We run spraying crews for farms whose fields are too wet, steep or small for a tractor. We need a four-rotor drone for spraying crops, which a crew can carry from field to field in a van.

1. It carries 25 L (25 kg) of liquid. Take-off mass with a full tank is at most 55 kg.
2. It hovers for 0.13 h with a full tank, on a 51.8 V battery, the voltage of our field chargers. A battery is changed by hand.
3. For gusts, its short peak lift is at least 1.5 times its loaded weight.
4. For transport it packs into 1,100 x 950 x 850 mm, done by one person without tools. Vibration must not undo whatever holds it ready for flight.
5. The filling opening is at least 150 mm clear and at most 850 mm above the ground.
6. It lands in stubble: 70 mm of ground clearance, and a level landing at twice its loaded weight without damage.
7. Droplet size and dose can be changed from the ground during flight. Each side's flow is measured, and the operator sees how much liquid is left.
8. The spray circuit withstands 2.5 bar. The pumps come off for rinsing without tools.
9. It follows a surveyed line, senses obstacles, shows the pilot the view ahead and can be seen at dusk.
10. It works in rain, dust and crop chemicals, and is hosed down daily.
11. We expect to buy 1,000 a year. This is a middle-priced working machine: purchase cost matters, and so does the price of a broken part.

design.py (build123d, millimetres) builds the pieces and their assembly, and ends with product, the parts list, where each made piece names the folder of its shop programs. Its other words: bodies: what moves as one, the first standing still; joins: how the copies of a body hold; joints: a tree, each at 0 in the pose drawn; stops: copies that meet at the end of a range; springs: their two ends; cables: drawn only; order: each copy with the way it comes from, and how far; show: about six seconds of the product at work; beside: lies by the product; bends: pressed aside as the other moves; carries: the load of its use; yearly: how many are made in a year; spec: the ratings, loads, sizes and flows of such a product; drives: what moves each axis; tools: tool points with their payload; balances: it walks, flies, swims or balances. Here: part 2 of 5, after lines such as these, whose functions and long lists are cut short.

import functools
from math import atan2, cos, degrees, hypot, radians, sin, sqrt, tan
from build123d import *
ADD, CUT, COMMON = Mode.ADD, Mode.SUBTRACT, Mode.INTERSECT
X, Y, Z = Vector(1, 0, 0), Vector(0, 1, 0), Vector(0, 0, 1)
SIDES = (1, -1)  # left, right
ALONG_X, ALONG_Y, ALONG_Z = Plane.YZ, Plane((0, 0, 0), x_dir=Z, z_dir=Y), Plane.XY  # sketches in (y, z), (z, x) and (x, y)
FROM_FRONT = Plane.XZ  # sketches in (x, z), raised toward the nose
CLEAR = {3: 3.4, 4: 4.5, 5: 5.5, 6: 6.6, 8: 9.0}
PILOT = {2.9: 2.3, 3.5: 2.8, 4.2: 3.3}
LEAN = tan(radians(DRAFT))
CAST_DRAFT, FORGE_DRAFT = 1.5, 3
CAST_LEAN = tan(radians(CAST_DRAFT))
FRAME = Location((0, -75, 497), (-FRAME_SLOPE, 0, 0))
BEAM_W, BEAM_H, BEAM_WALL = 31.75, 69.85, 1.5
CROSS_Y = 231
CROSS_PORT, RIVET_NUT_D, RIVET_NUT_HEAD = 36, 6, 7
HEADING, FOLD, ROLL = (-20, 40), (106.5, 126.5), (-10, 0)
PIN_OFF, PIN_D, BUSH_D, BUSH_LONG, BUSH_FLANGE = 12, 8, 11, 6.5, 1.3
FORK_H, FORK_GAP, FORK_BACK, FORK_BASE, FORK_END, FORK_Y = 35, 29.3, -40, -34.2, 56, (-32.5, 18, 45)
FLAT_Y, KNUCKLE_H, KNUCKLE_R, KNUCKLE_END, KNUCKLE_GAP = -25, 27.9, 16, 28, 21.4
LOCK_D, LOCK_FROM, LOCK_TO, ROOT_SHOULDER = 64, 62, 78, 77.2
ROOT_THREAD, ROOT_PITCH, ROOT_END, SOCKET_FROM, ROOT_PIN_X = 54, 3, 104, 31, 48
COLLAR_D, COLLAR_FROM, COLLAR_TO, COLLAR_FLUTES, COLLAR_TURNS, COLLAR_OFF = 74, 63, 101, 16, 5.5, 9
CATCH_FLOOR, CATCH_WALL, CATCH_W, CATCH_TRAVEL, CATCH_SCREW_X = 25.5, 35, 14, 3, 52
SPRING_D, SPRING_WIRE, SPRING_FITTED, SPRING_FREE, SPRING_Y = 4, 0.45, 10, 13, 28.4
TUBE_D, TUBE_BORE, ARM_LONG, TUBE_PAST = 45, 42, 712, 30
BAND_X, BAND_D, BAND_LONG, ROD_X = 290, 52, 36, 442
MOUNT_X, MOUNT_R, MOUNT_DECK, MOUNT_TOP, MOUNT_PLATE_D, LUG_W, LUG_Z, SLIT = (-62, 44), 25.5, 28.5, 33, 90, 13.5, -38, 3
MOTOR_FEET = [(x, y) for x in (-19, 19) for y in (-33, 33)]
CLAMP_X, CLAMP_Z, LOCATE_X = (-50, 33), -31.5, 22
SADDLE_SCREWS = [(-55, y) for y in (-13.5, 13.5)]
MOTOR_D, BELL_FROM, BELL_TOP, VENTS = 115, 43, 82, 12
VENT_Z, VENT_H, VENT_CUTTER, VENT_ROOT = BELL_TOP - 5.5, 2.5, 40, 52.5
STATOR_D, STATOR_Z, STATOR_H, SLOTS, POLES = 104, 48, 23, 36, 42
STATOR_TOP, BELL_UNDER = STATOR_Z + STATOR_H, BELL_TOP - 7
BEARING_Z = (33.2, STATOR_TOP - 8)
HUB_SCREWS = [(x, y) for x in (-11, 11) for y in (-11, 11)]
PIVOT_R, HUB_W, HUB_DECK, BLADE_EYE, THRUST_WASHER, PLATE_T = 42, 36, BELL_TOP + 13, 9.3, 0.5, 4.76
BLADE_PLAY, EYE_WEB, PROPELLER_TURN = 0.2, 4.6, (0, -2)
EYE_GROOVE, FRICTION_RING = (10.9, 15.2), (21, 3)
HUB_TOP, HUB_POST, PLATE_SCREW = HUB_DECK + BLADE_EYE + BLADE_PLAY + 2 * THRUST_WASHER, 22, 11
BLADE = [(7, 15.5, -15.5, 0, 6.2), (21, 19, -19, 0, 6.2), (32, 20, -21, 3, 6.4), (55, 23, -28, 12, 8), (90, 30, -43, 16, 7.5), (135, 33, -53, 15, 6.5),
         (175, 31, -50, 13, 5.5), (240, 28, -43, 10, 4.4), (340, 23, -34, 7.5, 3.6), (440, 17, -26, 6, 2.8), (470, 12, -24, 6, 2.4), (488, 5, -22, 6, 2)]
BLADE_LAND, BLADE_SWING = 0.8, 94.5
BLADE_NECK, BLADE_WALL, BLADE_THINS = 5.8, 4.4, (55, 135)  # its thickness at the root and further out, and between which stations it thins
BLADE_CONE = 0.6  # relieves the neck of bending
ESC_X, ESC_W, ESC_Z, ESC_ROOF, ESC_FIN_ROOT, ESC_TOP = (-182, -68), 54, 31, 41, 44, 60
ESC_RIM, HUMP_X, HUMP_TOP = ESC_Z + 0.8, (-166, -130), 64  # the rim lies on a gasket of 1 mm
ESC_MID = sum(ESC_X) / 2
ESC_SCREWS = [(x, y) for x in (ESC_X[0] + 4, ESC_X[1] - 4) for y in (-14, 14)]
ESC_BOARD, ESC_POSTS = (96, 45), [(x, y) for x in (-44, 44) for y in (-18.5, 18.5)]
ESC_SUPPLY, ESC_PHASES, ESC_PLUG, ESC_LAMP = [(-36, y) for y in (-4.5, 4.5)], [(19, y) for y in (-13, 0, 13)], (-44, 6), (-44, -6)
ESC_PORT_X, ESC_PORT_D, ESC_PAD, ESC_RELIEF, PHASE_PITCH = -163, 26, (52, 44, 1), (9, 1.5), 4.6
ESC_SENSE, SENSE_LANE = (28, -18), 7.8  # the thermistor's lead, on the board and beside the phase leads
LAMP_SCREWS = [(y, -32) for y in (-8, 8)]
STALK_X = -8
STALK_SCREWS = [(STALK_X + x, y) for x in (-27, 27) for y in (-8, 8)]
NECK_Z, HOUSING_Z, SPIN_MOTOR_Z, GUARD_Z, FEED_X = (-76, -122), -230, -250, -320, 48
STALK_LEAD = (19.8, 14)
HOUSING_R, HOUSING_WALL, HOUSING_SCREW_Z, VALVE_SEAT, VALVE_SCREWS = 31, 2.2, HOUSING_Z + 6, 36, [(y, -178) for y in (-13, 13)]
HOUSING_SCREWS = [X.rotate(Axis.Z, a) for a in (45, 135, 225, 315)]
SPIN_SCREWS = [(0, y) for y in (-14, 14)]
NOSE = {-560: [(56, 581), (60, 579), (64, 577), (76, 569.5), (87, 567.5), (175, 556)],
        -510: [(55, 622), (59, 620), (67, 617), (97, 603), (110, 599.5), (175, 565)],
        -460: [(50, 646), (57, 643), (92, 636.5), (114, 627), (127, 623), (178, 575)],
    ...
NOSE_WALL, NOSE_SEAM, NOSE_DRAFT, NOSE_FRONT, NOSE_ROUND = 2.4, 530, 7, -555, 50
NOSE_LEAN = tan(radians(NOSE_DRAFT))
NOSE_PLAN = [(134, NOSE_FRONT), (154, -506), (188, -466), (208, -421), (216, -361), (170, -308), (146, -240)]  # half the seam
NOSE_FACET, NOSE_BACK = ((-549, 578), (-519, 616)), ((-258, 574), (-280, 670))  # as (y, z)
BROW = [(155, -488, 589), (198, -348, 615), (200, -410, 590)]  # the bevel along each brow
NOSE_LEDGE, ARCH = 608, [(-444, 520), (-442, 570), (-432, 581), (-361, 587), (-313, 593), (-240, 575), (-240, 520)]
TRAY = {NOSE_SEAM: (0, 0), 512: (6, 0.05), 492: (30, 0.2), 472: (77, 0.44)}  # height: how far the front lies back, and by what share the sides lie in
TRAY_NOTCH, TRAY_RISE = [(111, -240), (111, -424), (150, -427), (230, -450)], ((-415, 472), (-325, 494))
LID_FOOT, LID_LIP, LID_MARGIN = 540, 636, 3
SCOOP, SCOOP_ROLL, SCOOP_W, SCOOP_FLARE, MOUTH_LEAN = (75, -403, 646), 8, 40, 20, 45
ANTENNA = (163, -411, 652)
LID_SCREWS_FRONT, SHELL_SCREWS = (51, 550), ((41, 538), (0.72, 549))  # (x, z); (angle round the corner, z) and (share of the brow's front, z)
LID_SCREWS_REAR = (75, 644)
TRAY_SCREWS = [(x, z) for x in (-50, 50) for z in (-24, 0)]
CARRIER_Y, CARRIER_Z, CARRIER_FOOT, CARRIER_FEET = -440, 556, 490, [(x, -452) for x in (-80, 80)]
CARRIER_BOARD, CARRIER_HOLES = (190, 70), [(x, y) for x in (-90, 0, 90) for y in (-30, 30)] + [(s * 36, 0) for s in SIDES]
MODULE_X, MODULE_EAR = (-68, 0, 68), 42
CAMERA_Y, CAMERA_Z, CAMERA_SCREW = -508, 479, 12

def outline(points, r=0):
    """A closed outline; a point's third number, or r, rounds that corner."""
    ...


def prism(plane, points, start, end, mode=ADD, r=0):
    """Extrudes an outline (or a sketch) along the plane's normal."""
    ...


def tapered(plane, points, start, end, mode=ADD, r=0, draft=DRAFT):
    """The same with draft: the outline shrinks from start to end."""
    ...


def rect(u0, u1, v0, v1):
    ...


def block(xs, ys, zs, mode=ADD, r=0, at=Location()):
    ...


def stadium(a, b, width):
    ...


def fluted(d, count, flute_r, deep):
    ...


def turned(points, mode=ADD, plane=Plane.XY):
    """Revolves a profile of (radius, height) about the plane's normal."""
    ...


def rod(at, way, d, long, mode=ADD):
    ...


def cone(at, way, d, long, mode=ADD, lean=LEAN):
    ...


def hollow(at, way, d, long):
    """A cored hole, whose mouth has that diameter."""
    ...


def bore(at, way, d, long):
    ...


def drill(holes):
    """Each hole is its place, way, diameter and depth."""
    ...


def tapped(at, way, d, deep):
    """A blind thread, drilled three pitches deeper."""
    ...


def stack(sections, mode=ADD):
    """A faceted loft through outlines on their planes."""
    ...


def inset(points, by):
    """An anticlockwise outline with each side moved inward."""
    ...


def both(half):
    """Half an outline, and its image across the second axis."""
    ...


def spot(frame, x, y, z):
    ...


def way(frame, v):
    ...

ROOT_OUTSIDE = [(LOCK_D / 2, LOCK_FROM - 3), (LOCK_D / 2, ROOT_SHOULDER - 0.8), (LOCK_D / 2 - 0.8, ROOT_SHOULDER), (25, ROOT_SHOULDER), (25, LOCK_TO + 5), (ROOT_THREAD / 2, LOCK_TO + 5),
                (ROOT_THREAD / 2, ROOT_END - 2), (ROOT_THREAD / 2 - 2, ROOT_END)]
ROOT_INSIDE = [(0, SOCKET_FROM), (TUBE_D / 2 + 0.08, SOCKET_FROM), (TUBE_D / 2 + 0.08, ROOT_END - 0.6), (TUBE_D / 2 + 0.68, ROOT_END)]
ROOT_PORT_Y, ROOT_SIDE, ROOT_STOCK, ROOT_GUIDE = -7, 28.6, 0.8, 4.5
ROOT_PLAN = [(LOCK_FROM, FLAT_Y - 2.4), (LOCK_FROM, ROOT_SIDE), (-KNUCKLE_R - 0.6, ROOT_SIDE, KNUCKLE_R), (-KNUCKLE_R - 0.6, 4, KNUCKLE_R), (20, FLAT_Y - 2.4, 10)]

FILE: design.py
def root_forging():
    """A box that runs out into a round neck, with stock on all that is machined."""
    high, ring, neck = KNUCKLE_H + ROOT_STOCK, LOCK_D / 2 + ROOT_STOCK, ROOT_THREAD / 2 + ROOT_STOCK
    with BuildPart() as forging:
        for u in SIDES:
            tapered(ALONG_Z, ROOT_PLAN, 0, u * high, draft=FORGE_DRAFT)
        turned([(0, -20), (41, -20), (41, 30), (LOCK_D / 2 - 1.5, LOCK_FROM - 2), (0, LOCK_FROM - 2)], COMMON, ALONG_X)
        turned([(0, 50), (26.5, 50), (26.5, LOCK_FROM - 3.5), (ring, LOCK_FROM - 2), (ring, ROOT_SHOULDER + 0.8), (neck, ROOT_SHOULDER + 2), (neck, ROOT_END + 0.8), (0, ROOT_END + 3)], plane=ALONG_X)
        prism(ALONG_X, [(FLAT_Y - 3.5, 0), (FLAT_Y - 1.5, 23), (-40, 23), (-40, -23), (FLAT_Y - 1.5, -23)], LOCK_FROM - 4, ROOT_END, CUT)
        for u in SIDES:  # the seat of the catch's spring
            tapered(ALONG_Z, rect(29.5, CATCH_WALL + 2, 20, 31.5), 0, u * 6, draft=10)
    return forging.part


def make_arm_root():
    """The moving half of a fold; the tube is bonded into it. Between its ears the cables have room to bend."""
    with BuildPart() as root:
        add(root_forging())
        turned([(45, ROOT_OUTSIDE[0][1]), *ROOT_OUTSIDE, (0, ROOT_END), (0, ROOT_END + 5), (45, ROOT_END + 5)], CUT, ALONG_X)
        turned([*ROOT_INSIDE, (0, ROOT_END)], CUT, ALONG_X)
        for u in SIDES:
            block((-20, FORK_END + 2), (-40, 40), (u * KNUCKLE_H, u * 40), CUT)
        block((-20, LOCK_TO), (-40, FLAT_Y), (-40, 40), CUT)
        prism(ALONG_Y, rect(-KNUCKLE_GAP, KNUCKLE_GAP, -40, KNUCKLE_END), -40, ROOT_SIDE - ROOT_GUIDE, CUT, r=6.5)
        prism(ALONG_Y, rect(-CATCH_W / 2 - 0.2, CATCH_W / 2 + 0.2, CATCH_WALL, LOCK_FROM), CATCH_FLOOR, 40, CUT, r=2.5)
        bore((0, PIN_OFF, -40), Z, BUSH_D, 80)
        bore((KNUCKLE_END - 4, 0, 0), X, 40, SOCKET_FROM)
        bore((CATCH_SCREW_X, 20, 0), Y, 3, 8)
        bore((ROOT_PIN_X, 0, -30), Z, 5, 60)
    return root.part


BUSH_OUTSIDE = [(BUSH_D / 2 - 0.3, -BUSH_LONG), (BUSH_D / 2 + 0.02, -BUSH_LONG + 1), (BUSH_D / 2 + 0.02, 0), (7, 0), (7, BUSH_FLANGE)]
BUSH_INSIDE = [(PIN_D / 2 + 0.015, -BUSH_LONG), (PIN_D / 2 + 0.015, BUSH_FLANGE)]


def sleeve(outside, inside):
    with BuildPart() as part:
        turned([*outside, *inside[::-1]])
    return part.part


def make_hinge_bush():
    return sleeve(BUSH_OUTSIDE, BUSH_INSIDE)


COLLAR_OUTSIDE = [(COLLAR_D / 2, COLLAR_FROM), (COLLAR_D / 2, 91), (COLLAR_D / 2 - 2, 93), (31, 94), (31, COLLAR_TO - 1), (30, COLLAR_TO)]
COLLAR_INSIDE = [(LOCK_D / 2 + 0.6, COLLAR_FROM), (LOCK_D / 2 + 0.05, COLLAR_FROM + 1), (LOCK_D / 2 + 0.05, LOCK_TO), (ROOT_THREAD / 2, LOCK_TO), (ROOT_THREAD / 2, COLLAR_TO)]


def make_lock_collar():
    with BuildPart() as collar:
        turned([*COLLAR_OUTSIDE, *COLLAR_INSIDE[::-1]])
        prism(ALONG_Z, fluted(COLLAR_D + 2, COLLAR_FLUTES, 4, 2.3), COLLAR_FROM, COLLAR_TO, COMMON)
        for turn in (0, 90):  # notches for the catch
            block((-40, 40), (-5, 5), (COLLAR_FROM, COLLAR_FROM + CATCH_TRAVEL), CUT, at=Rot(0, 0, turn))
    return collar.part


CATCH_BACK, CATCH_SEAT, CATCH_PARTING, CATCH_TOP = CATCH_WALL + CATCH_TRAVEL + 0.5, CATCH_FLOOR + 5.8, 32.4, 35


def catch_counterbore(mode=CUT):
    tapered(ALONG_Y, stadium((0, CATCH_SCREW_X), (0, CATCH_SCREW_X + CATCH_TRAVEL), 7.7), CATCH_TOP, CATCH_SEAT, mode)


def make_collar_catch():
    plan = rect(-CATCH_W / 2, CATCH_W / 2, CATCH_BACK, LOCK_FROM)
    with BuildPart() as catch:
        tapered(ALONG_Y, plan, CATCH_PARTING, CATCH_FLOOR, r=3)
        tapered(ALONG_Y, plan, CATCH_PARTING, CATCH_TOP, r=3, draft=12)
        block((LOCK_FROM - 3, COLLAR_FROM + 2.5), (CATCH_PARTING, CATCH_TOP), (-4, 4))
        tapered(ALONG_Y, rect(-SPRING_D / 2 - 0.5, SPRING_D / 2 + 0.5, CATCH_BACK - 2, CATCH_WALL + SPRING_FITTED + 0.1), CATCH_FLOOR, SPRING_Y + SPRING_D / 2 + 0.3, CUT)
        tapered(ALONG_Y, stadium((0, CATCH_SCREW_X), (0, CATCH_SCREW_X + CATCH_TRAVEL), 4.3), CATCH_FLOOR, CATCH_SEAT, CUT)
        for x in (CATCH_SCREW_X - 4.5, LOCK_FROM - 2.4):
            tapered(ALONG_Y, rect(-5, 5, x - 0.9, x + 0.9), CATCH_FLOOR, CATCH_SEAT - 1, CUT)
        catch_counterbore()
    return catch.part


def ring(inner, outer, low, high):
    return sleeve([(outer / 2, low), (outer / 2, high)], [(inner / 2, low), (inner / 2, high)])


def make_arm_tube(rear):
    with BuildPart() as tube:
        turned(rect(TUBE_BORE / 2, TUBE_D / 2, SOCKET_FROM, ARM_LONG + TUBE_PAST), plane=ALONG_X)
        bore((ROOT_PIN_X, 0, -30), Z, 5.2, 60)
        bore((CATCH_SCREW_X, -30, 0), Y, 4, 60)
        bore((ARM_LONG + ESC_PORT_X, 0, 10), Z, ESC_PORT_D, 20)
        for roll in {ROLL[rear], -ROLL[rear]}:
            bore((ARM_LONG + LOCATE_X, 0, 0), way(Rot(roll, 0, 0), Y), 3.2, 30)
        if not rear:
            bore((ROD_X, 0, 0), -Z, 12, 30)
    return tube.part


BAND_EARS, BAND_SLIT, BAND_SCREWS = (-5.7, 3.8), 1.6, [(x, -29.8) for x in (-9, 9)]
BAND_HOLES = [row for x, y in BAND_SCREWS for row in (((x, y, BAND_EARS[1]), -Z, 3.2, 3), ((x, y, BAND_EARS[0]), Z, PILOT[2.9], 5))]


def make_arm_band(drilled=True):
    """Guards the tube where the clip takes it."""
    half, r = BAND_LONG / 2, BAND_D / 2
    with BuildPart() as band:
        turned([(0, -half), (r - 1, -half), (r - 0.2, 1 - half), (r, 0), (r - 0.2, half - 1), (r - 1, half), (0, half)], plane=ALONG_X)
        for s in SIDES:
            tapered(ALONG_X, rect(-34, -20, *BAND_EARS), 0, s * 16, r=1.5, draft=0.55)
        turned([(0, -half), (TUBE_D / 2 + 0.15, -half), (TUBE_D / 2, -3), (TUBE_D / 2, 3), (TUBE_D / 2 + 0.15, half), (0, half)], CUT, ALONG_X)
        prism(ALONG_Y, both([(BAND_SLIT / 2 + 0.2, -half), (BAND_SLIT / 2, 0), (BAND_SLIT / 2 + 0.2, half)]), -40, 0, CUT)
        drill(BAND_HOLES * drilled)
    return band.part


MOUNT_VENT, PEDESTAL, FLARE_X, MOUNT_RIB_X, MOUNT_CORE, MOUNT_GATE_FLAT = 32, 18, 24.5, 11.5, 21.9, 0.25
KEEL_POCKETS = [(-59.5, -54.5), (-45.5, -39.5), (-30.5, -9.5), (-6.5, 14.5), (23.5, 28.5)]


def pedestal(wall=0.0):
    """Straight along the tube, and flared under the motor's outer half."""
    r, half, x = MOUNT_PLATE_D / 2 - wall, PEDESTAL - wall, FLARE_X + wall
    plan = [(MOUNT_X[0] + 4 * wall, half), (x, half), (x + 1, 50), (50, 50)]
    plan += [(u, -v) for u, v in plan[::-1]]
    with BuildPart(mode=Mode.PRIVATE) as flare:
        turned([(0, 8), (r - 17, 8), (r - 0.2 * bool(wall), MOUNT_DECK - 0.5), (r, MOUNT_TOP), (0, MOUNT_TOP)])
        block((-70, 0), (-50, 50), (8, MOUNT_TOP))
    with BuildPart(mode=Mode.PRIVATE) as body:
        if wall:
            tapered(ALONG_Z, plan, MOUNT_TOP, 8, draft=CAST_DRAFT)
        else:
            prism(ALONG_Z, plan, 8, MOUNT_TOP)
        add(flare.part, mode=COMMON)
    return body.part


def mount_rooms(which):
    """The hollows that are cored from above, from below, and along the tube."""
    (start, end), middle = MOUNT_X, sum(MOUNT_X) / 2
    with BuildPart(mode=Mode.PRIVATE) as rooms:
        if which == "top":
            add(pedestal(3))
            for s in SIDES:
                tapered(ALONG_Z, rect(s * MOUNT_RIB_X - 1.8, s * MOUNT_RIB_X + 1.8, -20, 20), 8, MOUNT_TOP, CUT, draft=CAST_DRAFT)
        elif which == "keel":
            for xs in KEEL_POCKETS:
                for s in SIDES:
                    plan = rect(*xs, *sorted((s * 4.4, s * (LUG_W - 2.4))))
                    stack([(ALONG_Z.offset(LUG_Z + rise), [(*p, 1.5) for p in inset(plan, rise * CAST_LEAN)]) for rise in (0, 18)])
        if which in ("top", "keel"):
            rod((start, 0, 0), X, 2 * MOUNT_R, end - start, CUT)
        if which == "keel":
            prism(ALONG_X, both([(SLIT / 2 + 0.4, LUG_Z), (SLIT / 2 - 0.1, -18)]), start, end)
        elif which in MOUNT_X:
            cone((which, 0, 0), X * (middle - which), 2 * MOUNT_CORE, abs(middle - which), lean=tan(radians(1)))
            for s in SIDES * (which == end):
                cone((end, s * 7.7, -26.2), -X, 4, 7, lean=CAST_LEAN)
    return rooms.part


def mount_casting():
    """A slit barrel with sunk panels, between a closed pedestal and a keel."""
    (start, end), rim = MOUNT_X, MOUNT_PLATE_D / 2
    with BuildPart() as deck:
        rod((0, 0, 26), Z, MOUNT_PLATE_D, MOUNT_TOP - 26)
        prism(ALONG_X, both([(PEDESTAL, MOUNT_DECK - 1), (rim + 1, MOUNT_DECK - 0.2), (rim + 1, MOUNT_TOP)]), -50, 50, COMMON)
    with BuildPart() as gussets:
        for s in SIDES:
            for x in (-MOUNT_RIB_X, MOUNT_RIB_X):
                tapered(ALONG_Y, rect(10, MOUNT_DECK + 1, x - 1.7, x + 1.7), s * (PEDESTAL - 1), s * 40, draft=CAST_DRAFT)
        prism(ALONG_X, both([(PEDESTAL, 15), (40, MOUNT_DECK), (40, MOUNT_TOP)]), -20, 20, COMMON)
    with BuildPart() as panels:
        for s in SIDES:
            for x in (-40, -12):
                tapered(ALONG_Y, rect(-15.5, 15.5, x, x + 20), s * (MOUNT_R + 1), s * 13, r=5, draft=3)
        rod((start, 0, 0), X, 2 * MOUNT_R - 3, end - start, CUT)
    with BuildPart() as mount:
        rod((start, 0, 0), X, 2 * MOUNT_R, end - start)
        block(MOUNT_X, (-LUG_W, LUG_W), (LUG_Z, -15))
        add([pedestal(), deck.part, gussets.part])
        block((start, -rim), (-30, 30), (MOUNT_DECK, MOUNT_TOP), CUT)
        block((rim - MOUNT_GATE_FLAT, rim), (-9, 9), (MOUNT_R, MOUNT_TOP), CUT)
        for which in ("top", "keel", *MOUNT_X):
            add(mount_rooms(which), mode=CUT)
        add(panels.part, mode=CUT)
        for s in SIDES:
            for x in CLAMP_X:
                cone((x, s * LUG_W, CLAMP_Z), Y * -s, 4, LUG_W, CUT, CAST_LEAN)
    return mount.part


def make_motor_mount():
    with BuildPart() as mount:
        add(mount_casting())
        bore((MOUNT_X[0], 0, 0), X, TUBE_D + 0.04, MOUNT_X[1] - MOUNT_X[0])
        for s in SIDES:
            bore((0, s * MOUNT_VENT, MOUNT_TOP), -Z, 19, 6.5)
        for x, y in MOTOR_FEET:
            bore((x, y, MOUNT_DECK), Z, CLEAR[5], 5)
            bore((x, y, MOUNT_DECK), -Z, 9.5, 3)
        for x in CLAMP_X:
            bore((x, 0, CLAMP_Z), Y, CLEAR[5], LUG_W)
            bore((x, 0, CLAMP_Z), -Y, 5, LUG_W)
        bore((LOCATE_X, 0, 0), Y, 3, 30)
        for x, y in SADDLE_SCREWS:
            bore((x, y, MOUNT_DECK), -Z, 3, 13)
        for x, y in STALK_SCREWS:
            tapped((x, y, LUG_Z), Z, 4, 9)
        for y, z in LAMP_SCREWS:
            tapped((MOUNT_X[1], y, z), -X, 3, 4.5)
    return mount.part


LAMP_SEAT, LAMP_RIM, LAMP_TAB = (MOUNT_X[1] + x for x in (17, 20, 2.5))
LAMP_HOLES = [((MOUNT_X[1] + 9, 0, 0) + out * MOUNT_R, -out, d, 6) for out, d in ((-Z, 11), (Vector(0, 1, -1).normalized(), 6))]  # for the atomizer's hose and lead


def lamp_holder_outside():
    x, spigot = MOUNT_X[1], TUBE_D / 2 - 0.15
    with BuildPart() as body:
        turned([(0, x - 3), (spigot, x - 3), (spigot, x), (MOUNT_R, x), (MOUNT_R - 0.2, x + 14), (24, LAMP_RIM), (21.1, LAMP_RIM), (21.1, LAMP_SEAT), (0, LAMP_SEAT)], plane=ALONG_X)
    return body.part


def make_lamp_holder(drilled=True):
    x = MOUNT_X[1]
    with BuildPart() as holder:
        add(lamp_holder_outside())
        tapered(ALONG_X, rect(-LUG_W, LUG_W, LUG_Z, -19), x, x + 14, r=2)
        tapered(ALONG_X, rect(2 - LUG_W, LUG_W - 2, LUG_Z - 2, -19), x + 15, LAMP_TAB, CUT)
        prism(ALONG_Y, [(LUG_Z - 1, x + 4), (-22, x + 15), (LUG_Z - 1, x + 15)], -20, 20, CUT)
        add(lamp_holder_outside())
        hollow((x - 3, 0, 0), X, 42.4, LAMP_SEAT - x + 1)
        bore((x, 0, 0), X, 16, 20)
        for y, z in LAMP_SCREWS:
            bore((x, y, z), X, CLEAR[3], 3)
        drill(LAMP_HOLES * drilled)
    return holder.part


# ---------------------------------------------------------------- motors and propellers

BASE_OUTSIDE = [(46, MOUNT_TOP), (48, MOUNT_TOP + 2), (48, 40), (22, 40), (22, STATOR_Z), (19.98, STATOR_Z), (19.98, STATOR_TOP + 2.3), (19.3, STATOR_TOP + 3)]
BASE_INSIDE = [(16.4, MOUNT_TOP), (15.99, MOUNT_TOP + 0.4), (15.99, BEARING_Z[1] + 9), (14, BEARING_Z[1] + 9), (14, STATOR_TOP + 3)]
BELL_OUTSIDE = [(MOTOR_D / 2 - 0.5, BELL_FROM), (MOTOR_D / 2, BELL_FROM + 0.5), (MOTOR_D / 2, BELL_TOP - 1), (MOTOR_D / 2 - 1, BELL_TOP)]
BELL_INSIDE = [(56.4, BELL_FROM), (56.03, BELL_FROM + 0.6), (56.03, STATOR_TOP + 1), (54, STATOR_TOP + 1), (54, BELL_UNDER), (9, BELL_UNDER), (9, BELL_TOP)]
SHAFT_OUTSIDE = [(7, BEARING_Z[0] + 0.3), (7.5, BEARING_Z[0] + 0.8), (7.5, BEARING_Z[1] + 9), (8.7, BEARING_Z[1] + 9), (9.02, BEARING_Z[1] + 10), (9.02, BELL_TOP), (10.98, BELL_TOP), (10.98, BELL_TOP + 1.6), (10.6, BELL_TOP + 2)]
SHAFT_INSIDE = [(3, BEARING_Z[0] + 0.3), (3, 48), (5, 48), (5, BELL_TOP + 2)]


def make_motor_base():
    with BuildPart() as base:
        turned([*BASE_OUTSIDE, *BASE_INSIDE[::-1]])
        block((-55, -27), (-9, 9), (MOUNT_TOP, 40), CUT, r=5)  # for the phase leads
        for turn in (0, 90, 270):  # air inlets
            prism(Plane(Rot(0, 0, turn)), stadium((34, -7 - 9 * (turn == 0)), (34, 7 + 9 * (turn == 0)), 16), MOUNT_TOP, 40, CUT)
        for x, y in MOTOR_FEET:
            bore((x, y, MOUNT_TOP), Z, 5, 7)
    return base.part


def make_motor_bell():
    """Ribs under its top fan the air out through the slots in its rim."""
    with BuildSketch() as cells:
        Circle(54)
        Circle(24, mode=CUT)
        with PolarLocations(40, VENTS):
            Rectangle(40, 2.5, mode=CUT)
        fillet(cells.vertices(), 4.2)
    with BuildPart() as bell:
        turned([*BELL_OUTSIDE, *BELL_INSIDE[::-1]])
        prism(ALONG_Z, cells.sketch, BELL_UNDER, BELL_TOP - 2, CUT)
        with Locations((0, 0, VENT_Z + VENT_H / 2)), PolarLocations(VENT_ROOT + VENT_CUTTER / 2, VENTS, start_angle=180 / VENTS):
            Cylinder(VENT_CUTTER / 2, VENT_H, mode=CUT)
        for x, y in HUB_SCREWS:
            bore((x, y, BELL_TOP), -Z, 4, BELL_TOP - BELL_UNDER)
    return bell.part


def make_motor_shaft():
    return sleeve(SHAFT_OUTSIDE, SHAFT_INSIDE)


SPACERS = {"outer": (28, 31.8), "inner": (15.1, 19)}
SPACER_LONG = BEARING_Z[1] - BEARING_Z[0] - 9


def make_spacer(which):
    return ring(*SPACERS[which], 0, SPACER_LONG)


def stator_teeth():
    with BuildSketch(mode=Mode.PRIVATE) as iron:
        Circle(32)
        Circle(29, mode=CUT)
        Circle(22)
        with PolarLocations(25.5, 6):  # spokes, between which the cooling air rises
            Rectangle(9, 3.5)
        with PolarLocations(41, SLOTS):
            Rectangle(20, 3.4)
        with PolarLocations(STATOR_D / 2 - 1.2, SLOTS):
            Rectangle(2, 7)
        Circle(20, mode=CUT)
    return iron.sketch


def make_stator_core():
    with BuildPart() as core:
        prism(ALONG_Z, stator_teeth(), STATOR_Z, STATOR_Z + STATOR_H)
    return core.part


def make_stator_winding():
    with BuildPart() as winding:
        with Locations((0, 0, STATOR_Z + STATOR_H / 2)), PolarLocations(41.5, SLOTS):
            Box(15, 5.6, STATOR_H + 6)
            Box(15, 3.4, STATOR_H, mode=CUT)
        turned(rect(33, 37, STATOR_Z - 5, STATOR_Z - 2))
    return winding.part


def make_magnet_ring():
    with BuildPart() as rotor:
        turned(rect(54.4, 56, STATOR_Z - 1, STATOR_TOP + 1))
        with Locations((0, 0, STATOR_Z + STATOR_H / 2)), PolarLocations(STATOR_D / 2 + 1.6, POLES):
            Box(2.2, 6.4, STATOR_H + 2)
    return rotor.part


HUB_BOSS, CROSS_HOLE, CROSS_HOLE_Z = 6.5, 8, HUB_DECK + 2


def make_hub():
    with BuildPart() as hub:
        prism(ALONG_Z, stadium((-PIVOT_R, 0), (PIVOT_R, 0), HUB_W), BELL_TOP + 5, HUB_DECK)
        prism(ALONG_Z, rect(-HUB_POST, HUB_POST, -HUB_W / 2, HUB_W / 2), BELL_TOP, BELL_TOP + 5, r=3)
        block((-HUB_POST, HUB_POST), (-HUB_W / 2, HUB_W / 2), (HUB_DECK, HUB_TOP))
        for s in SIDES:
            for v in SIDES:
                block((s * HUB_BOSS, s * (HUB_POST - 3.5)), (v * 4.5, v * 30), (HUB_DECK - 4, HUB_TOP), CUT, r=3.4)
            bore((s * PIVOT_R, 0, BELL_TOP), Z, 8, 20)
            tapped((s * PLATE_SCREW, 0, HUB_TOP), -Z, 4, 9)
        bore((0, 0, BELL_TOP), Z, 22.05, 2.5)
        bore((0, -HUB_W / 2, CROSS_HOLE_Z), Y, CROSS_HOLE, HUB_W)
        for x, y in HUB_SCREWS:
            bore((x, y, BELL_TOP), Z, CLEAR[4], 9)
    return hub.part


CUP_OUTSIDE, CUP_INSIDE = [(15.5, 0), (15.5, 1.6), (13.5, 3.6), (9, 5)], [(4.2, 0), (4.2, 1.6), (7, 1.6), (7, 5)]


def make_pivot_washer():
    """A cup round the bolt's head."""
    return sleeve(CUP_OUTSIDE, CUP_INSIDE)


def make_hub_plate():
    with BuildPart() as plate:
        prism(ALONG_Z, stadium((-PIVOT_R, 0), (PIVOT_R, 0), HUB_W - 2), 0, PLATE_T)
        for s in SIDES:
            prism(ALONG_Z, [(-34, s * 19), (-18, s * 12.5, 20), (18, s * 12.5, 20), (34, s * 19)], 0, PLATE_T, CUT)
            bore((s * PIVOT_R, 0, 0), Z, 8.4, PLATE_T)
            bore((s * PLATE_SCREW, 0, 0), Z, CLEAR[4], PLATE_T)
    return plate.part


PIVOT_BUSH = (8.1, 11.9)


def make_pivot_bush():
    return ring(*PIVOT_BUSH, 0, HUB_TOP - HUB_DECK)


def blade_rows():
    """The rows of BLADE with their corners eased, so that the loft runs fair."""
    return [BLADE[0], *[tuple(u + (v - u) * t for u, v in zip(a, b)) for a, b in zip(BLADE, BLADE[1:]) for t in (0.25, 0.75)], BLADE[-1]]


BLADE_SHARES = ((0, 0), (0.04, 0.45), (0.14, 0.83), (0.33, 1), (0.55, 0.85), (0.78, 0.48), (1, 0))  # along the chord, of the thickness


def blade_points(x, lead, trail, pitch, crown, hand):
    """A section's upper and lower face. Where the crown is higher than the wall, the underside is arched"""
    top, bottom, rise = [], [], max(0, x - BLADE[1][0]) * tan(radians(BLADE_CONE))
    wall = BLADE_NECK + (BLADE_WALL - BLADE_NECK) * min(1, max(0, (x - BLADE_THINS[0]) / (BLADE_THINS[1] - BLADE_THINS[0])))
    for u, t in BLADE_SHARES:
        y = lead + (trail - lead) * u
        top.append(Vector(x, hand * y, rise + y * tan(radians(pitch)) + BLADE_LAND / 2 + (0.5 + min(pitch, 8) / 24) * (crown - BLADE_LAND) * t))
        bottom.append(top[-1] - Z * (BLADE_LAND + (min(crown, wall) - BLADE_LAND) * t))
    return top, bottom


def blade_section(*row):
    (top, bottom), steps = blade_points(*row), [sqrt(u) for u, _ in BLADE_SHARES]
    return Face(Wire([Edge.make_spline(top, parameters=steps), Edge.make_line(top[-1], bottom[-1]), Edge.make_spline(bottom, parameters=steps), Edge.make_line(bottom[0], top[0])]))


BLADE_EYE_PROFILE = [(6.1, -BLADE_EYE / 2), (17.85, -BLADE_EYE / 2), (18, 0), (17.85, BLADE_EYE / 2), (6.1, BLADE_EYE / 2), (6, 0)]


def make_blade(hand):
    """hand: 1 turns anticlockwise, seen from above."""
    with BuildPart() as blade:
        loft([blade_section(*row, hand) for row in blade_rows()], ruled=True)
        turned(BLADE_EYE_PROFILE)
        inner, outer = EYE_GROOVE
        for u in SIDES:  # the eye is cored from both sides
            turned([(inner, u * EYE_WEB / 2, 0.5), (outer, u * EYE_WEB / 2, 0.5), (outer + 0.2, u * 6), (inner - 0.2, u * 6)], CUT)
    return blade.part


# ---------------------------------------------------------------- speed controllers

FIN_W, FIN_PITCH = 3.4, 7
FIN_COLUMNS = [ESC_X[0] + 4.5, ESC_X[0] + 11.5, *range(HUMP_X[1] + 3, ESC_X[1], FIN_PITCH)]


def controller_room(mode=CUT):
    """For the board, the capacitors, the leads' soldered ends and the phase leads' seal"""
    (start, end), half = ESC_X, ESC_W / 2 - 3
    with BuildSketch(mode=Mode.PRIVATE) as plan:
        add(outline(rect(start + 3, end - 7, -half, half), 2))
        with Locations(*ESC_SCREWS):
            Circle(3.6, mode=CUT)
    tapered(ALONG_Z, plan.sketch, ESC_RIM, ESC_ROOF, mode, draft=2)
    stack([(ALONG_Z.offset(z), [(*p, 2) for p in rect(HUMP_X[0] + by, HUMP_X[1] - by, -y, y)]) for z, by, y in ((ESC_ROOF, 2.2, half - 0.6), (HUMP_TOP - 1.8, 3.4, 19.6))], mode)
    prism(ALONG_X, both([(9, ESC_RIM), (8.6, ESC_RIM + 6)]), end - 9, end + 8, mode)
    for x, y in ESC_PHASES:
        rod((ESC_MID + x, y, ESC_ROOF), Z, *ESC_RELIEF, mode)
    for x, y in ESC_SCREWS:
        cone((x, y, ESC_RIM), Z, 3.7, ESC_FIN_ROOT - ESC_RIM, mode, tan(radians(1.2)))


def make_controller_housing():
    """A lid with pin fins, and a hump over the capacitors."""
    half = ESC_W / 2
    plan = rect(*ESC_X, -half, half)
    with BuildSketch() as pins:
        for x in FIN_COLUMNS:
            for y in range(-3 * FIN_PITCH, 4 * FIN_PITCH, FIN_PITCH):
                if all(hypot(x - u, y - v) > 5 for u, v in ESC_SCREWS):
                    reach = FIN_W / 2 if abs(y) < 3 * FIN_PITCH or abs(x - ESC_MID) > 52 else 5.4
                    add(outline(rect(x - FIN_W / 2, x + FIN_W / 2, *sorted((y - FIN_W / 2 * (y >= 0 or -1), y + reach * (y >= 0 or -1))))))
    with BuildPart() as housing:
        tapered(ALONG_Z, pins.sketch, ESC_FIN_ROOT, ESC_TOP, draft=CAST_DRAFT)
        prism(ALONG_X, both([(half + 1, ESC_FIN_ROOT), (half - 5, ESC_TOP)]), *ESC_X, COMMON)
        tapered(ALONG_Z, plan, ESC_RIM, ESC_FIN_ROOT, r=4, draft=CAST_DRAFT)
        stack([(ALONG_Z.offset(z), [(*p, 3) for p in rect(HUMP_X[0] + by, HUMP_X[1] - by, -y, y)]) for z, by, y in ((ESC_FIN_ROOT, 0, half - 0.5), (HUMP_TOP, 1.4, 21.5))])
        controller_room()
    return housing.part

def make_controller_gasket():
    with BuildPart() as gasket:
        block(ESC_X, (-ESC_W / 2, ESC_W / 2), (ESC_Z, ESC_Z + 1), r=4)
        block((ESC_X[0] + 7, ESC_X[1] - 7), (3 - ESC_W / 2, ESC_W / 2 - 3), (ESC_Z, ESC_Z + 1), CUT, r=2)
        for x, y in ESC_SCREWS:
            bore((x, y, ESC_Z), Z, 3.2, 1)
    return gasket.part


SADDLE_MID, SADDLE_R = -141, TUBE_D / 2 + 0.1
SADDLE_HOLES = [((x, y, ESC_Z), -Z, d, 9) for d, spots in ((PILOT[2.9], ESC_SCREWS), (CLEAR[3], SADDLE_SCREWS)) for x, y in spots] + [((ESC_PORT_X, 0, ESC_Z), -Z, ESC_PORT_D, 9)]


def saddle_way(end, mode=CUT):
    """The tube's way, widening from the middle of the straps toward one end."""
    with BuildSketch(mode=Mode.PRIVATE) as section:
        r = SADDLE_R + LEAN * abs(end - SADDLE_MID)
        Circle(r)
        Rectangle(2 * r, r, align=(Align.CENTER, Align.MIN))
    tapered(ALONG_X, section.sketch, end, SADDLE_MID, mode)


def saddle_tray(mode=CUT):
    with BuildSketch(mode=Mode.PRIVATE) as plan:
        add(outline(rect(ESC_X[0] + 3, ESC_X[1] - 3, -24, 24), 2))
        with Locations(*ESC_SCREWS):
            Circle(3.1, mode=CUT)
    tapered(ALONG_Z, plan.sketch, ESC_Z, 26, mode)


def make_controller_saddle(drilled=True):
    """A tray under the controller, with two straps that meet under the tube and a tongue to the motor mount."""
    (start, end), half, tongue = ESC_X, ESC_W / 2, -49
    with BuildPart() as vee:
        for s in SIDES:
            tapered(ALONG_Y, [(27, -170), (-28, -154), (-28, -128), (27, -108), (27, -120), (-14, -135, 4), (-14, -146, 4), (27, -158)], 0, s * half)
        prism(ALONG_X, stadium((0, 0), (0, 40), TUBE_D + 6.5), start, end, COMMON)
    with BuildPart() as saddle:
        for s in SIDES:
            tapered(ALONG_Y, [(21, start), (21, end), (MOUNT_DECK, end), (MOUNT_DECK, tongue), (ESC_Z + 1, tongue), (ESC_Z + 1, start)], 0, s * half)
        prism(ALONG_Z, [(start - 0.1, -half, 4), (end + 0.1, -half, 4), (end + 0.1, -19), (tongue + 0.1, -19, 2), (tongue + 0.1, 19, 2), (end + 0.1, 19), (end + 0.1, half, 4), (start - 0.1, half, 4)], 20, ESC_Z, COMMON)
        prism(ALONG_X, both([(21, 21.5), (25, 21.5), (half + 1, 25.5), (half + 1, ESC_Z + 1)]), start - 1, tongue + 1, COMMON)
        add(vee.part)
        for x in (start - 1, end + 1):
            saddle_way(x)
        saddle_tray()
        for x, y in ESC_POSTS:  # posts press the board to its pad
            cone((ESC_MID + x, y, 25), Z, 5.4, ESC_ROOF - 27.6)
            rod((ESC_MID + x, y, ESC_ROOF - 2.6), Z, 2.5, 1.4)
        drill(SADDLE_HOLES * drilled)
    return saddle.part


def make_grommet():
    """Seals the controller's port and grips its leads."""
    with BuildPart() as grommet:
        turned([(0, 23.2), (ESC_PORT_D / 2 - 0.5, 23.2), (ESC_PORT_D / 2 + 0.3, 24), (ESC_PORT_D / 2 + 0.3, 26), (14.5, 26), (14.5, 28), (0, 28)])
        for (x, y), d in zip((*ESC_SUPPLY, ESC_PLUG, ESC_LAMP), (5, 5, 4, 2.5)):
            bore((ESC_MID + x - ESC_PORT_X, -y, 23), Z, d, 5)
    return grommet.part


def make_phase_grommet():
    with BuildPart() as grommet:
        block((ESC_X[1] - 6, ESC_X[1] - 1), (-9.2, 9.2), (ESC_RIM, ESC_RIM + 6.6))
        for k in (-1, 0, 1):
            bore((ESC_X[1] - 6, k * PHASE_PITCH, ESC_RIM + 3), X, 4, 5)
        bore((ESC_X[1] - 6, SENSE_LANE, ESC_RIM + 3), X, 1.5, 5)
    return grommet.part


def board(size, holes, d, leads=()):
    with BuildPart() as pcb:
        block((-size[0] / 2, size[0] / 2), (-size[1] / 2, size[1] / 2), (0, 1.6), r=4)
        for x, y in holes:
            bore((x, y, 0), Z, d, 1.6)
        for x, y in leads:  # for leads of 6 mm2
            bore((x, y, 0), Z, 4.4, 1.6)
    return pcb.part


def make_controller_board():
    return board(ESC_BOARD, ESC_POSTS, 2.7, ESC_SUPPLY + ESC_PHASES)


def make_carrier_board():
    return board(CARRIER_BOARD, CARRIER_HOLES, 3.2)


def slab(long, wide, thick):
    with BuildPart() as part:
        block((-long / 2, long / 2), (-wide / 2, wide / 2), (0, thick), r=4)
    return part.part


# ---------------------------------------------------------------- atomizers, about the stalk's axis

STALK_FLANGE = 4


def stalk_room(mode=CUT):
    stack([(ALONG_Z.offset(z), [(*p, 3) for p in rect(-x, x, -y, y)]) for z, x, y in ((LUG_Z, 19.4, 15.4), (NECK_Z[0] + 8, 18.8, 14.2), (NECK_Z[0] + 3.5, 15, 13.2))], mode)


def make_stalk_bracket():
    """A cup with a flange, and two cheeks at each end."""
    under = LUG_Z - STALK_FLANGE
    with BuildPart() as bracket:
        tapered(ALONG_Z, rect(-34, 34, -22, 22), LUG_Z, under, r=10)
        stack([(ALONG_Z.offset(z), rect(-x, x, -y, y)) for z, x, y in ((under, 31.5, 18.6), (-62, 31, 18), (NECK_Z[0], 17, 16))])
        for s in SIDES:
            tapered(ALONG_Z, rect(s * 22.2, s * 40, -14.8, 14.8), NECK_Z[0], under, CUT)
        stalk_room()
        cone((0, 0, NECK_Z[0]), Z, 16, 15)
        hollow((0, 0, NECK_Z[0]), Z, 9.1, 15)
        for x, y in STALK_SCREWS:
            bore((x - STALK_X, y, LUG_Z), -Z, CLEAR[4], STALK_FLANGE)
    return bracket.part


def housing_screws():
    return [(out * (HOUSING_R - LEAN * (HOUSING_SCREW_Z - HOUSING_Z)) + Z * HOUSING_SCREW_Z, out) for out in HOUSING_SCREWS]


HOUSING_HOLES = [(at + out, -out, 3.2, 4) for at, out in housing_screws()] + [((VALVE_SEAT + 1, y, z), -X, PILOT[2.9], 14) for y, z in VALVE_SCREWS] + [((*STALK_LEAD, NECK_Z[1]), -Z, 6, 22), ((0, 0, NECK_Z[1]), -Z, 9, 13)]


def housing_outside():
    top = NECK_Z[1]
    with BuildPart() as body:
        turned([(0, top), (19, top), (HOUSING_R - LEAN * (top - 16 - HOUSING_Z), top - 16), (HOUSING_R, HOUSING_Z), (0, HOUSING_Z)])
        for y, z in VALVE_SCREWS:
            tapered(ALONG_Z, rect(24, VALVE_SEAT + LEAN * (z - 10 - HOUSING_Z), y - 3.2, y + 3.2), HOUSING_Z, z + 6)
        cone((0, 0, top), -Z, 8.4, 13, CUT)  # cored for the insert
    return body.part


def make_atomizer_housing(drilled=True):
    top, r = NECK_Z[1], HOUSING_R - HOUSING_WALL
    with BuildPart() as housing:
        add(housing_outside())
        turned([(0, HOUSING_Z), (r, HOUSING_Z), (r - LEAN * (top - 17 - HOUSING_Z), top - 17), (18, top - 3), (8.5, top - 3), (8.3, top - 13), (0, top - 13)], CUT)
        drill(HOUSING_HOLES * drilled)
    return housing.part


FLOOR_SPIGOT, FLOOR_BEAD = HOUSING_R - HOUSING_WALL - 0.3, 32.4
FLOOR_HOLES = [(at, -out, PILOT[2.9], 12) for at, out in housing_screws()]


def floor_outside():
    low, r = SPIN_MOTOR_Z, FLOOR_SPIGOT
    with BuildPart() as body:
        turned([(0, low), (27, low), (29.6, low + 5), (29.9, HOUSING_Z - 3.5), (FLOOR_BEAD - 0.1, HOUSING_Z - 2), (FLOOR_BEAD, HOUSING_Z), (r, HOUSING_Z), (r - 0.12, HOUSING_Z + 10), (r - 0.9, HOUSING_Z + 11), (0, HOUSING_Z + 11)])
    return body.part


def make_atomizer_floor(drilled=True):
    low, r = SPIN_MOTOR_Z + 3, FLOOR_SPIGOT - 1.9
    with BuildPart() as floor:
        add(floor_outside())
        turned([(0, low), (r - 2.5, low), (r - 0.3, low + 3), (r, HOUSING_Z + 11), (0, HOUSING_Z + 11)], CUT)
        for out in HOUSING_SCREWS:  # ribs for the screws
            tapered(Plane((0, 0, 0), x_dir=out, z_dir=Z), rect(r - 3.2, r + 1, -3.1, 3.1), low, HOUSING_Z + 10, draft=0.55)
        for x, y, d in [(0, 0, 10), (-22, 0, 3), *((*p, CLEAR[3]) for p in SPIN_SCREWS)]:  # for the lead, a drain and the motor's screws
            bore((x, y, SPIN_MOTOR_Z), Z, d, 3)
        drill(FLOOR_HOLES * drilled)
    return floor.part


FEED_Z = (GUARD_Z + 46, -205)  # the ends of the hose


GUARD_R, GUARD_T, GUARD_CUP, DRIP_X = 41, 4, GUARD_Z + 21, 26
SIDE_TUBE = Plane((21, 0, GUARD_Z + 14), z_dir=X)  # level, so that a slide draws out of it
SIDE_TUBE_END, SIDE_TUBE_BORE = 47, 7.5
FEED_FOOT = Vector(FEED_X, 0, SIDE_TUBE.origin.Z)


def guard_rooms(which, mode=CUT):
    """The hollows that open upward, downward, and along the side tube."""
    under = GUARD_Z - GUARD_T
    if which == "top":
        turned([(0, GUARD_Z), (20.1, GUARD_Z), (20.35, GUARD_CUP), (0, GUARD_CUP)], mode)
        cone((FEED_X, 0, FEED_Z[0] + 10), -Z, 6.2, FEED_Z[0] + 10 - FEED_FOOT.Z, mode)
    elif which == "under":
        turned([(0, under - 2), (GUARD_R - 2.4, under - 2), (GUARD_R - 2.8, under), (5, under), (5, GUARD_Z), (0, GUARD_Z)], mode)
        cone((DRIP_X, 0, under), Z, 4.6, FEED_FOOT.Z - under, mode)
        for x, y in SPIN_SCREWS:
            rod((x, y, under), Z, CLEAR[3], GUARD_T, mode)
    else:
        cone(SIDE_TUBE.offset(SIDE_TUBE_END).origin, -X, SIDE_TUBE_BORE, SIDE_TUBE_END - 2.6, mode)


def make_disc_guard():
    """Lies over the disc, and leads the liquid from the side tube onto the disc, inside its ring of vanes."""
    rim = GUARD_Z - GUARD_T - 2
    with BuildPart() as guard:
        turned([(0, GUARD_CUP), (23, GUARD_CUP), (23, GUARD_Z + 0.4), (GUARD_R - 1, GUARD_Z - 2), (GUARD_R, rim), (0, rim)])
        rod(SIDE_TUBE.origin, X, 13, SIDE_TUBE_END)
        turned([(0, FEED_FOOT.Z), (6, FEED_FOOT.Z), (6, FEED_Z[0] - 0.6), (4.1, FEED_Z[0]), (4.1, FEED_Z[0] + 10), (0, FEED_Z[0] + 10)], plane=Plane((FEED_X, 0, 0)))
        rod((DRIP_X, 0, GUARD_Z - 2), Z, 10, FEED_FOOT.Z - GUARD_Z + 2)
        for which in ("top", "under", "side"):
            guard_rooms(which)
    return guard.part


DISC_Z, DISC_R = GUARD_Z - 13, 38


def make_spray_disc():
    deck = DISC_Z + 2
    with BuildSketch() as flatted:
        Circle(2.6)
        with Locations((3.1, 0)):
            Rectangle(2, 6, mode=CUT)
    with BuildPart() as disc:
        turned([(0, DISC_Z), (DISC_R, DISC_Z), (DISC_R, deck), (6.2, deck, 1), (6, deck + 4.3), (0, deck + 4.3)])
        with Locations((0, 0, deck + 1.5)), PolarLocations(34, 36):
            Box(7, 1.2, 3)
        prism(ALONG_Z, flatted.sketch, deck, deck + 5, CUT)
        bore((0, 0, DISC_Z), Z, CLEAR[3], 2)
    return disc.part


# ---------------------------------------------------------------- nose

def nose_plan(by, back=0, share=0):
    """The seam's outline, moved inward; lower down, the tray draws it back and in."""
    rear = NOSE_PLAN[3][1]
    half = [(x * (1 - share), y + back * min(0, y - rear) / (NOSE_FRONT - rear)) for x, y in NOSE_PLAN]
    points = inset(both(half), by)
    return [(*points[0], NOSE_ROUND * (1 - share) - by), *points[1:-1], (*points[-1], NOSE_ROUND * (1 - share) - by)]


def crease(points):
    return Edge.make_spline([Vector(p) for p in points], parameters=list(range(len(points))))


def nose_dome(wall=0.0):
    """Ruled between its creases, which run along the nose. Where the ridge is steep, a wall sets its section back."""
    ys, sections = list(NOSE), []
    for y, a, b in zip(ys, [ys[0], *ys[:-1]], [*ys[1:], ys[-1]]):
        across = inset(both([(NOSE[y][-1][0], 500), *NOSE[y][::-1]]), wall)[1:-1]
        sections.append([(x, y + wall * tan(atan2(NOSE[b][0][1] - NOSE[a][0][1], b - a) / 2), z) for x, z in ((200, 505), *across, (-200, 505))])
    return Solid.make_loft([Wire([crease(line), *Wire.make_polygon([line[-1], (*line[-1][:2], 490), (*line[0][:2], 490), line[0]], False).edges()]) for line in zip(*sections)], ruled=True)


def on_line(line, z):
    (y0, z0), (y1, z1) = line
    return y0 + (y1 - y0) * (z - z0) / (z1 - z0), z


@functools.cache
def nose_body(wall=0.0):
    """The nose above its seam, or the room inside a wall: a creased dome with a flat front, between two faceted brows."""
    low, (front, rear, _) = NOSE_SEAM - 10, BROW
    brows = [BROW, level(front[1:], rear[1:]), level(front[1:], (-512, 570)), level(rear[1:], (-320, 590)), level((-530, 500), (-530, 600)), level((-500, 490), (-300, 490)), ((260, 0, 0), (260, 9, 0), (260, 0, 9))]
    with BuildPart(mode=Mode.PRIVATE) as body:
        add(nose_dome(wall))
        add(faceted(brows, (0, -420, 560), wall, 2 * NOSE_WALL + 1 - wall))
        block((-230, 230), (-350, -230), (500, NOSE_LEDGE - wall))
        stack([(ALONG_Z.offset(z), nose_plan(wall + (z - NOSE_SEAM) * NOSE_LEAN)) for z in (low - 1, 680)], COMMON)
        prism(ALONG_X, inset([on_line(NOSE_FACET, low - wall), on_line(NOSE_BACK, low - wall), on_line(NOSE_BACK, 700), on_line(NOSE_FACET, 700)], wall), -250, 250, COMMON)
    return body.part


@functools.cache
def lid_zone(by=0.0):
    """What the lid covers, less a margin."""
    def plan(z):
        right, left = (crease([(s * (half[3][0] + LID_MARGIN - 1.2 * by + (z - half[3][1]) * CAST_LEAN), y, z) for y, half in list(NOSE.items())[::s]]) for s in (1, -1))
        return Face(Wire([right, Edge.make_line(right @ 1, left @ 0), left, Edge.make_line(left @ 1, right @ 0)]))

    with BuildPart(mode=Mode.PRIVATE) as zone:
        loft([plan(520), plan(700)], ruled=True)
        prism(FROM_FRONT, inset(both([(67, LID_FOOT), (87, 586), (150, 600), (150, 720)]), by), 240, 580, COMMON)
        prism(ALONG_X, [(-500, 500), (-300, LID_LIP + by), (-240, LID_LIP + by), (-240, 500)], -200, 200, CUT)
    return zone.part


def wall_screw(at, out, z):
    """Place and way out of a screw in the leaning wall, over a point of the seam."""
    return Vector(at.X, at.Y, z) - out * (z - NOSE_SEAM) * NOSE_LEAN, (out + Z * NOSE_LEAN).normalized()


def paired(*screws):
    return [tuple(Vector(s * v.X, v.Y, v.Z) for v in screw) for screw in screws for s in SIDES]


def shell_screws():
    (angle, low), (share, high), (corner, a, b) = *SHELL_SCREWS, (Vector(p) for p in NOSE_PLAN[:3])
    centre, out = corner + Vector(-tan(radians(X.get_angle(a - corner)) / 2), 1) * NOSE_ROUND, -Y.rotate(Axis.Z, angle)
    return paired(wall_screw(centre + out * NOSE_ROUND, out, low), wall_screw(a + (b - a) * share, (b - a).cross(Z).normalized(), high))


def lid_screws(rear=False):
    """The front ones go through lid and shell into the tray, the rear ones into the shell."""
    x, z = LID_SCREWS_REAR if rear else LID_SCREWS_FRONT
    back = Vector(0, *NOSE_BACK[1]) - Vector(0, *NOSE_BACK[0])
    return paired((Vector(x, *on_line(NOSE_BACK, z)), back.cross(X).normalized()) if rear else wall_screw(Vector(x, NOSE_FRONT), -Y, z))


def nose_holes(screws, d, deep):
    return [(at + out, -out, d, deep + 1) for at, out in screws]


POST_DEEP, POST_HALF = 13, 3
SHELL_HOLES = nose_holes(shell_screws() + lid_screws(), 3.2, 6) + nose_holes(lid_screws(True), PILOT[2.9], POST_DEEP + 1)
LID_HOLES = nose_holes(lid_screws() + lid_screws(True), 3.2, 4)


def antenna_feet(wall=0.0):
    for s in SIDES:
        turned([(0, 580), (24.5 - wall, 580), (22.5 - wall, ANTENNA[2] - 1.25 * wall, 2), (0, ANTENNA[2] - 1.25 * wall)], plane=Plane((s * ANTENNA[0], ANTENNA[1], 0)))


@functools.cache
def shell_outside():
    """With the antennas' feet, the recess for the lid and the opening under it."""
    sill, (end, _) = LID_SCREWS_FRONT[1] + 8, on_line(NOSE_BACK, LID_SCREWS_REAR[1])
    with BuildPart() as opening:
        add(lid_zone(8))
        prism(ALONG_X, [(-600, sill), (end - POST_DEEP - 10, sill), (end - POST_DEEP - 3, 720), (-600, 720)], -200, 200, COMMON)
        add(nose_body(2 * NOSE_WALL), mode=CUT)
    with BuildPart() as body:
        add(nose_body())
        add(lid_zone(-0.3) - nose_body(NOSE_WALL), mode=CUT)
        add(opening.part, mode=CUT)
        antenna_feet()
    return body.part


def make_nose_shell(drilled=True):
    """Arches in its sides clear the folds and the frame's corners."""
    with BuildPart() as room:
        add(nose_body(NOSE_WALL))
        add(lid_zone(-3) - nose_body(2 * NOSE_WALL), mode=CUT)  # the ledge under the lid
        antenna_feet(NOSE_WALL)
        for at, _ in lid_screws(True):  # ribs for the lid's screws
            tapered(ALONG_Z, rect(at.X - POST_HALF, at.X + POST_HALF, at.Y - POST_DEEP - 1, at.Y + 5), 670, at.Z - 7, CUT)
    with BuildPart() as shell:
        add(shell_outside())
        add(room.part, mode=CUT)
        block((-250, 250), (-600, -230), (400, NOSE_SEAM), CUT)
        prism(ALONG_X, ARCH, -250, 250, CUT)
        for s in SIDES:
            bore((s * ANTENNA[0], *ANTENNA[1:]), -Z, 10.4, 4)
        drill(SHELL_HOLES * drilled)
    return shell.part


def scoop_frame(side):
    """The middle of a scoop's floor, at its mouth."""
    return Location((side * SCOOP[0], *SCOOP[1:]), (0, side * SCOOP_ROLL, 0))


def mouth_frame(side):
    """y up the mouth's slope, z out of it."""
    return scoop_frame(side) * Rot(90 - MOUTH_LEAN, 0, 0)


def scoop(side, wall=0.0):
    """A shallow valley that deepens toward its mouth."""
    frame, flare = scoop_frame(side), tan(radians(SCOOP_FLARE))
    with BuildPart(mode=Mode.PRIVATE) as valley:
        prism(Plane(frame * ALONG_X.location), inset([(-100, -20), (-28, 0), (0, 0), (30 * tan(radians(MOUTH_LEAN)), 30), (-100, 30)], -wall), -40, 40)
        prism(Plane(frame * FROM_FRONT.location), both([(SCOOP_W / 2 + wall + z * flare, z) for z in (-25, 35)]), -50, 110, COMMON)
    return valley.part


MOUTH_WINDOW = rect(-17, 17, 3.5, 10.5)


def mouth_windows(deep):
    """Open along the mould's pull."""
    for s in SIDES:
        extrude(Pos(0, 0, 1) * mouth_frame(s) * outline(MOUTH_WINDOW), deep + 1, dir=-Z, mode=CUT)


def lid_outside():
    with BuildPart() as body:
        add(nose_body())
        add([scoop(s) for s in SIDES], mode=CUT)
    return body.part


def make_nose_lid(drilled=True):
    """Two scoops lead air in, through grilles and filters."""
    with BuildPart() as lid:
        add(lid_outside())
        add(lid_zone(), mode=COMMON)
        add(nose_body(NOSE_WALL) - [scoop(s, NOSE_WALL) for s in SIDES], mode=CUT)
        mouth_windows(5)
        drill(LID_HOLES * drilled)
    return lid.part


GRILLE_T, GRILLE_H, GRILLE_SLOTS = 1.2, 13.5, range(-14, 15, 7)


def make_intake_grille():
    half = SCOOP_W / 2 - 0.2
    with BuildPart() as grille:
        tapered(ALONG_Z, both([(half, 1.3), (half + 3.3, GRILLE_H)]), 0, GRILLE_T, r=1, draft=3)
        for x in GRILLE_SLOTS:
            tapered(ALONG_Z, rect(x - 2.8, x + 2.8, 3.5, GRILLE_H - 2), GRILLE_T, 0, CUT, 0.8, 3)
    return grille.part


def make_intake_filter():
    with BuildPart() as mat:
        block((-20, 20), (-1, 10), (-NOSE_WALL - 0.5, -NOSE_WALL), r=1)
    return mat.part


TRAY_PORT_Y, TRAY_BACK = -385, -CROSS_Y - BEAM_W / 2
TRAY_HOLES = [(spot(FRAME, x, TRAY_BACK, z), way(FRAME, -Y), d, 3) for x, z, d in (*((x, z, 4.6) for x, z in TRAY_SCREWS), (0, 0, CROSS_PORT + 4))]
TRAY_HOLES += nose_holes(shell_screws() + lid_screws(), PILOT[2.9], POST_DEEP + 1)


@functools.cache
def tray_body(wall=0.0):
    """A boat, with a pad for the camera and a notch round each corner of the frame."""
    floor, half = min(TRAY), CAMERA_SCREW + 9 - wall
    with BuildPart(mode=Mode.PRIVATE) as body:
        stack([(ALONG_Z.offset(z + wall * (1 if z == floor else 0.5 * (z < NOSE_SEAM))), nose_plan(wall, *row)) for z, row in TRAY.items()])
        prism(ALONG_X, [(y, z + wall) for y, z in (on_line(TRAY_RISE, 465), on_line(TRAY_RISE, 520), (-200, 460))], -250, 250, CUT)
        tapered(ALONG_Z, rect(-half, half, CAMERA_Y - 10 + wall, CAMERA_Y + 10 - wall), CAMERA_Z + 20, CAMERA_Z + 1.25 * wall, r=5 - wall, draft=3)
        for s in SIDES:
            plans = ((z, inset([*TRAY_NOTCH, (240, -240)], -wall - (NOSE_SEAM - z) * CAST_LEAN)) for z in (floor - 1, NOSE_SEAM + 1))
            stack([(ALONG_Z.offset(z), [(s * x, y, (5 + wall) * (k == 1)) for k, (x, y) in enumerate(plan)]) for z, plan in plans], CUT)
        block((-250, 250), (TRAY_BACK - 1.25 * wall, 0), (-200, 200), CUT, at=FRAME)
    return body.part


def make_nose_tray(drilled=True):
    with BuildPart() as tray:
        add(tray_body())
        add(tray_body(NOSE_WALL), mode=CUT)
        for screws, wall in ((shell_screws(), NOSE_WALL), (lid_screws(), 2 * NOSE_WALL)):
            with BuildPart(mode=Mode.PRIVATE) as posts:
                for at, out in screws:
                    tapered(Plane(at, x_dir=(out.X, out.Y, 0), z_dir=Z), rect(-POST_DEEP - 1.2, 6, -POST_HALF - 0.2, POST_HALF + 0.2), -60, 4, draft=0.55)
            add((posts.part & nose_body(wall)) - split(nose_body(), ALONG_Z.offset(NOSE_SEAM), Keep.BOTTOM, mode=Mode.PRIVATE))
            add(posts.part & tray_body())
        with BuildPart(mode=Mode.PRIVATE) as feet:
            for x, y in CARRIER_FEET:
                cone((x, y, CARRIER_FOOT - 30), Z, 7.7, 30)
        add(feet.part & tray_body())
        prism(Plane(FRAME * FROM_FRONT.location), both([(92, -25), (90, 10)]), -TRAY_BACK, 3 - TRAY_BACK)
        drill([((0, CAMERA_Y, CAMERA_Z), Z, 7, 3), ((0, TRAY_PORT_Y, 470), Z, 22, 20), *(((s * CAMERA_SCREW, CAMERA_Y, CAMERA_Z), Z, CLEAR[3], 3) for s in SIDES)])
        for x, y in CARRIER_FEET:
            hollow((x, y, CARRIER_FOOT), -Z, PILOT[3.5] + 0.15, 13)
        drill(TRAY_HOLES * drilled)
    return tray.part


CARRIER_HALF, CARRIER_WALL = 100, 2.5


def make_carrier():
    """An upright wall in the nose: the board stands on its front, the three modules on its back."""
    front, toe = CARRIER_Y - CARRIER_WALL, CARRIER_Y - 19
    with BuildPart() as carrier:
        prism(ALONG_Y, rect(CARRIER_FOOT, CARRIER_Z + 50, -CARRIER_HALF, CARRIER_HALF), front, CARRIER_Y, r=4)
        tapered(ALONG_Y, rect(CARRIER_FOOT - 5, CARRIER_FOOT + 3.1, -94, 94), front, toe, draft=0.55)
        for x in (-91, -30, 30, 91):
            tapered(ALONG_Y, rect(CARRIER_FOOT, CARRIER_FOOT + 26, x - 1, x + 1), front, toe + 1)
        prism(ALONG_X, [(toe - 1, CARRIER_FOOT + 3.5), (front, CARRIER_FOOT + 25), (front, CARRIER_FOOT + 27), (toe - 1, CARRIER_FOOT + 27)], -95, 95, CUT)
        block((-95, 95), (toe - 1, CARRIER_Y), (CARRIER_FOOT - 6, CARRIER_FOOT), CUT)
        for x in MODULE_X:
            prism(ALONG_Y, rect(CARRIER_Z - 24, CARRIER_Z + 24, x - 16, x + 16), front, CARRIER_Y, CUT, r=3)
        for x, z, high in [(x, s * MODULE_EAR, 8) for x in MODULE_X for s in SIDES] + [(x, z, 9) for x, z in CARRIER_HOLES]:
            cone((x, CARRIER_Y, CARRIER_Z + z), -Y, 7, high)
            hollow((x, CARRIER_Y - high, CARRIER_Z + z), Y, PILOT[2.9] + 0.1, high)
        for x, y in CARRIER_FEET:
            bore((x, y, CARRIER_FOOT), Z, 3.9, 4)
    return carrier.part


# ---------------------------------------------------------------- tank and pumps

def facet(a, b, c, inside):
    """The plane through three points, facing away from a fourth."""
    a, b, c = Vector(a), Vector(b), Vector(c)
    normal = (b - a).cross(c - a).normalized()
    return a, normal if normal.dot(a - Vector(inside)) > 0 else -normal
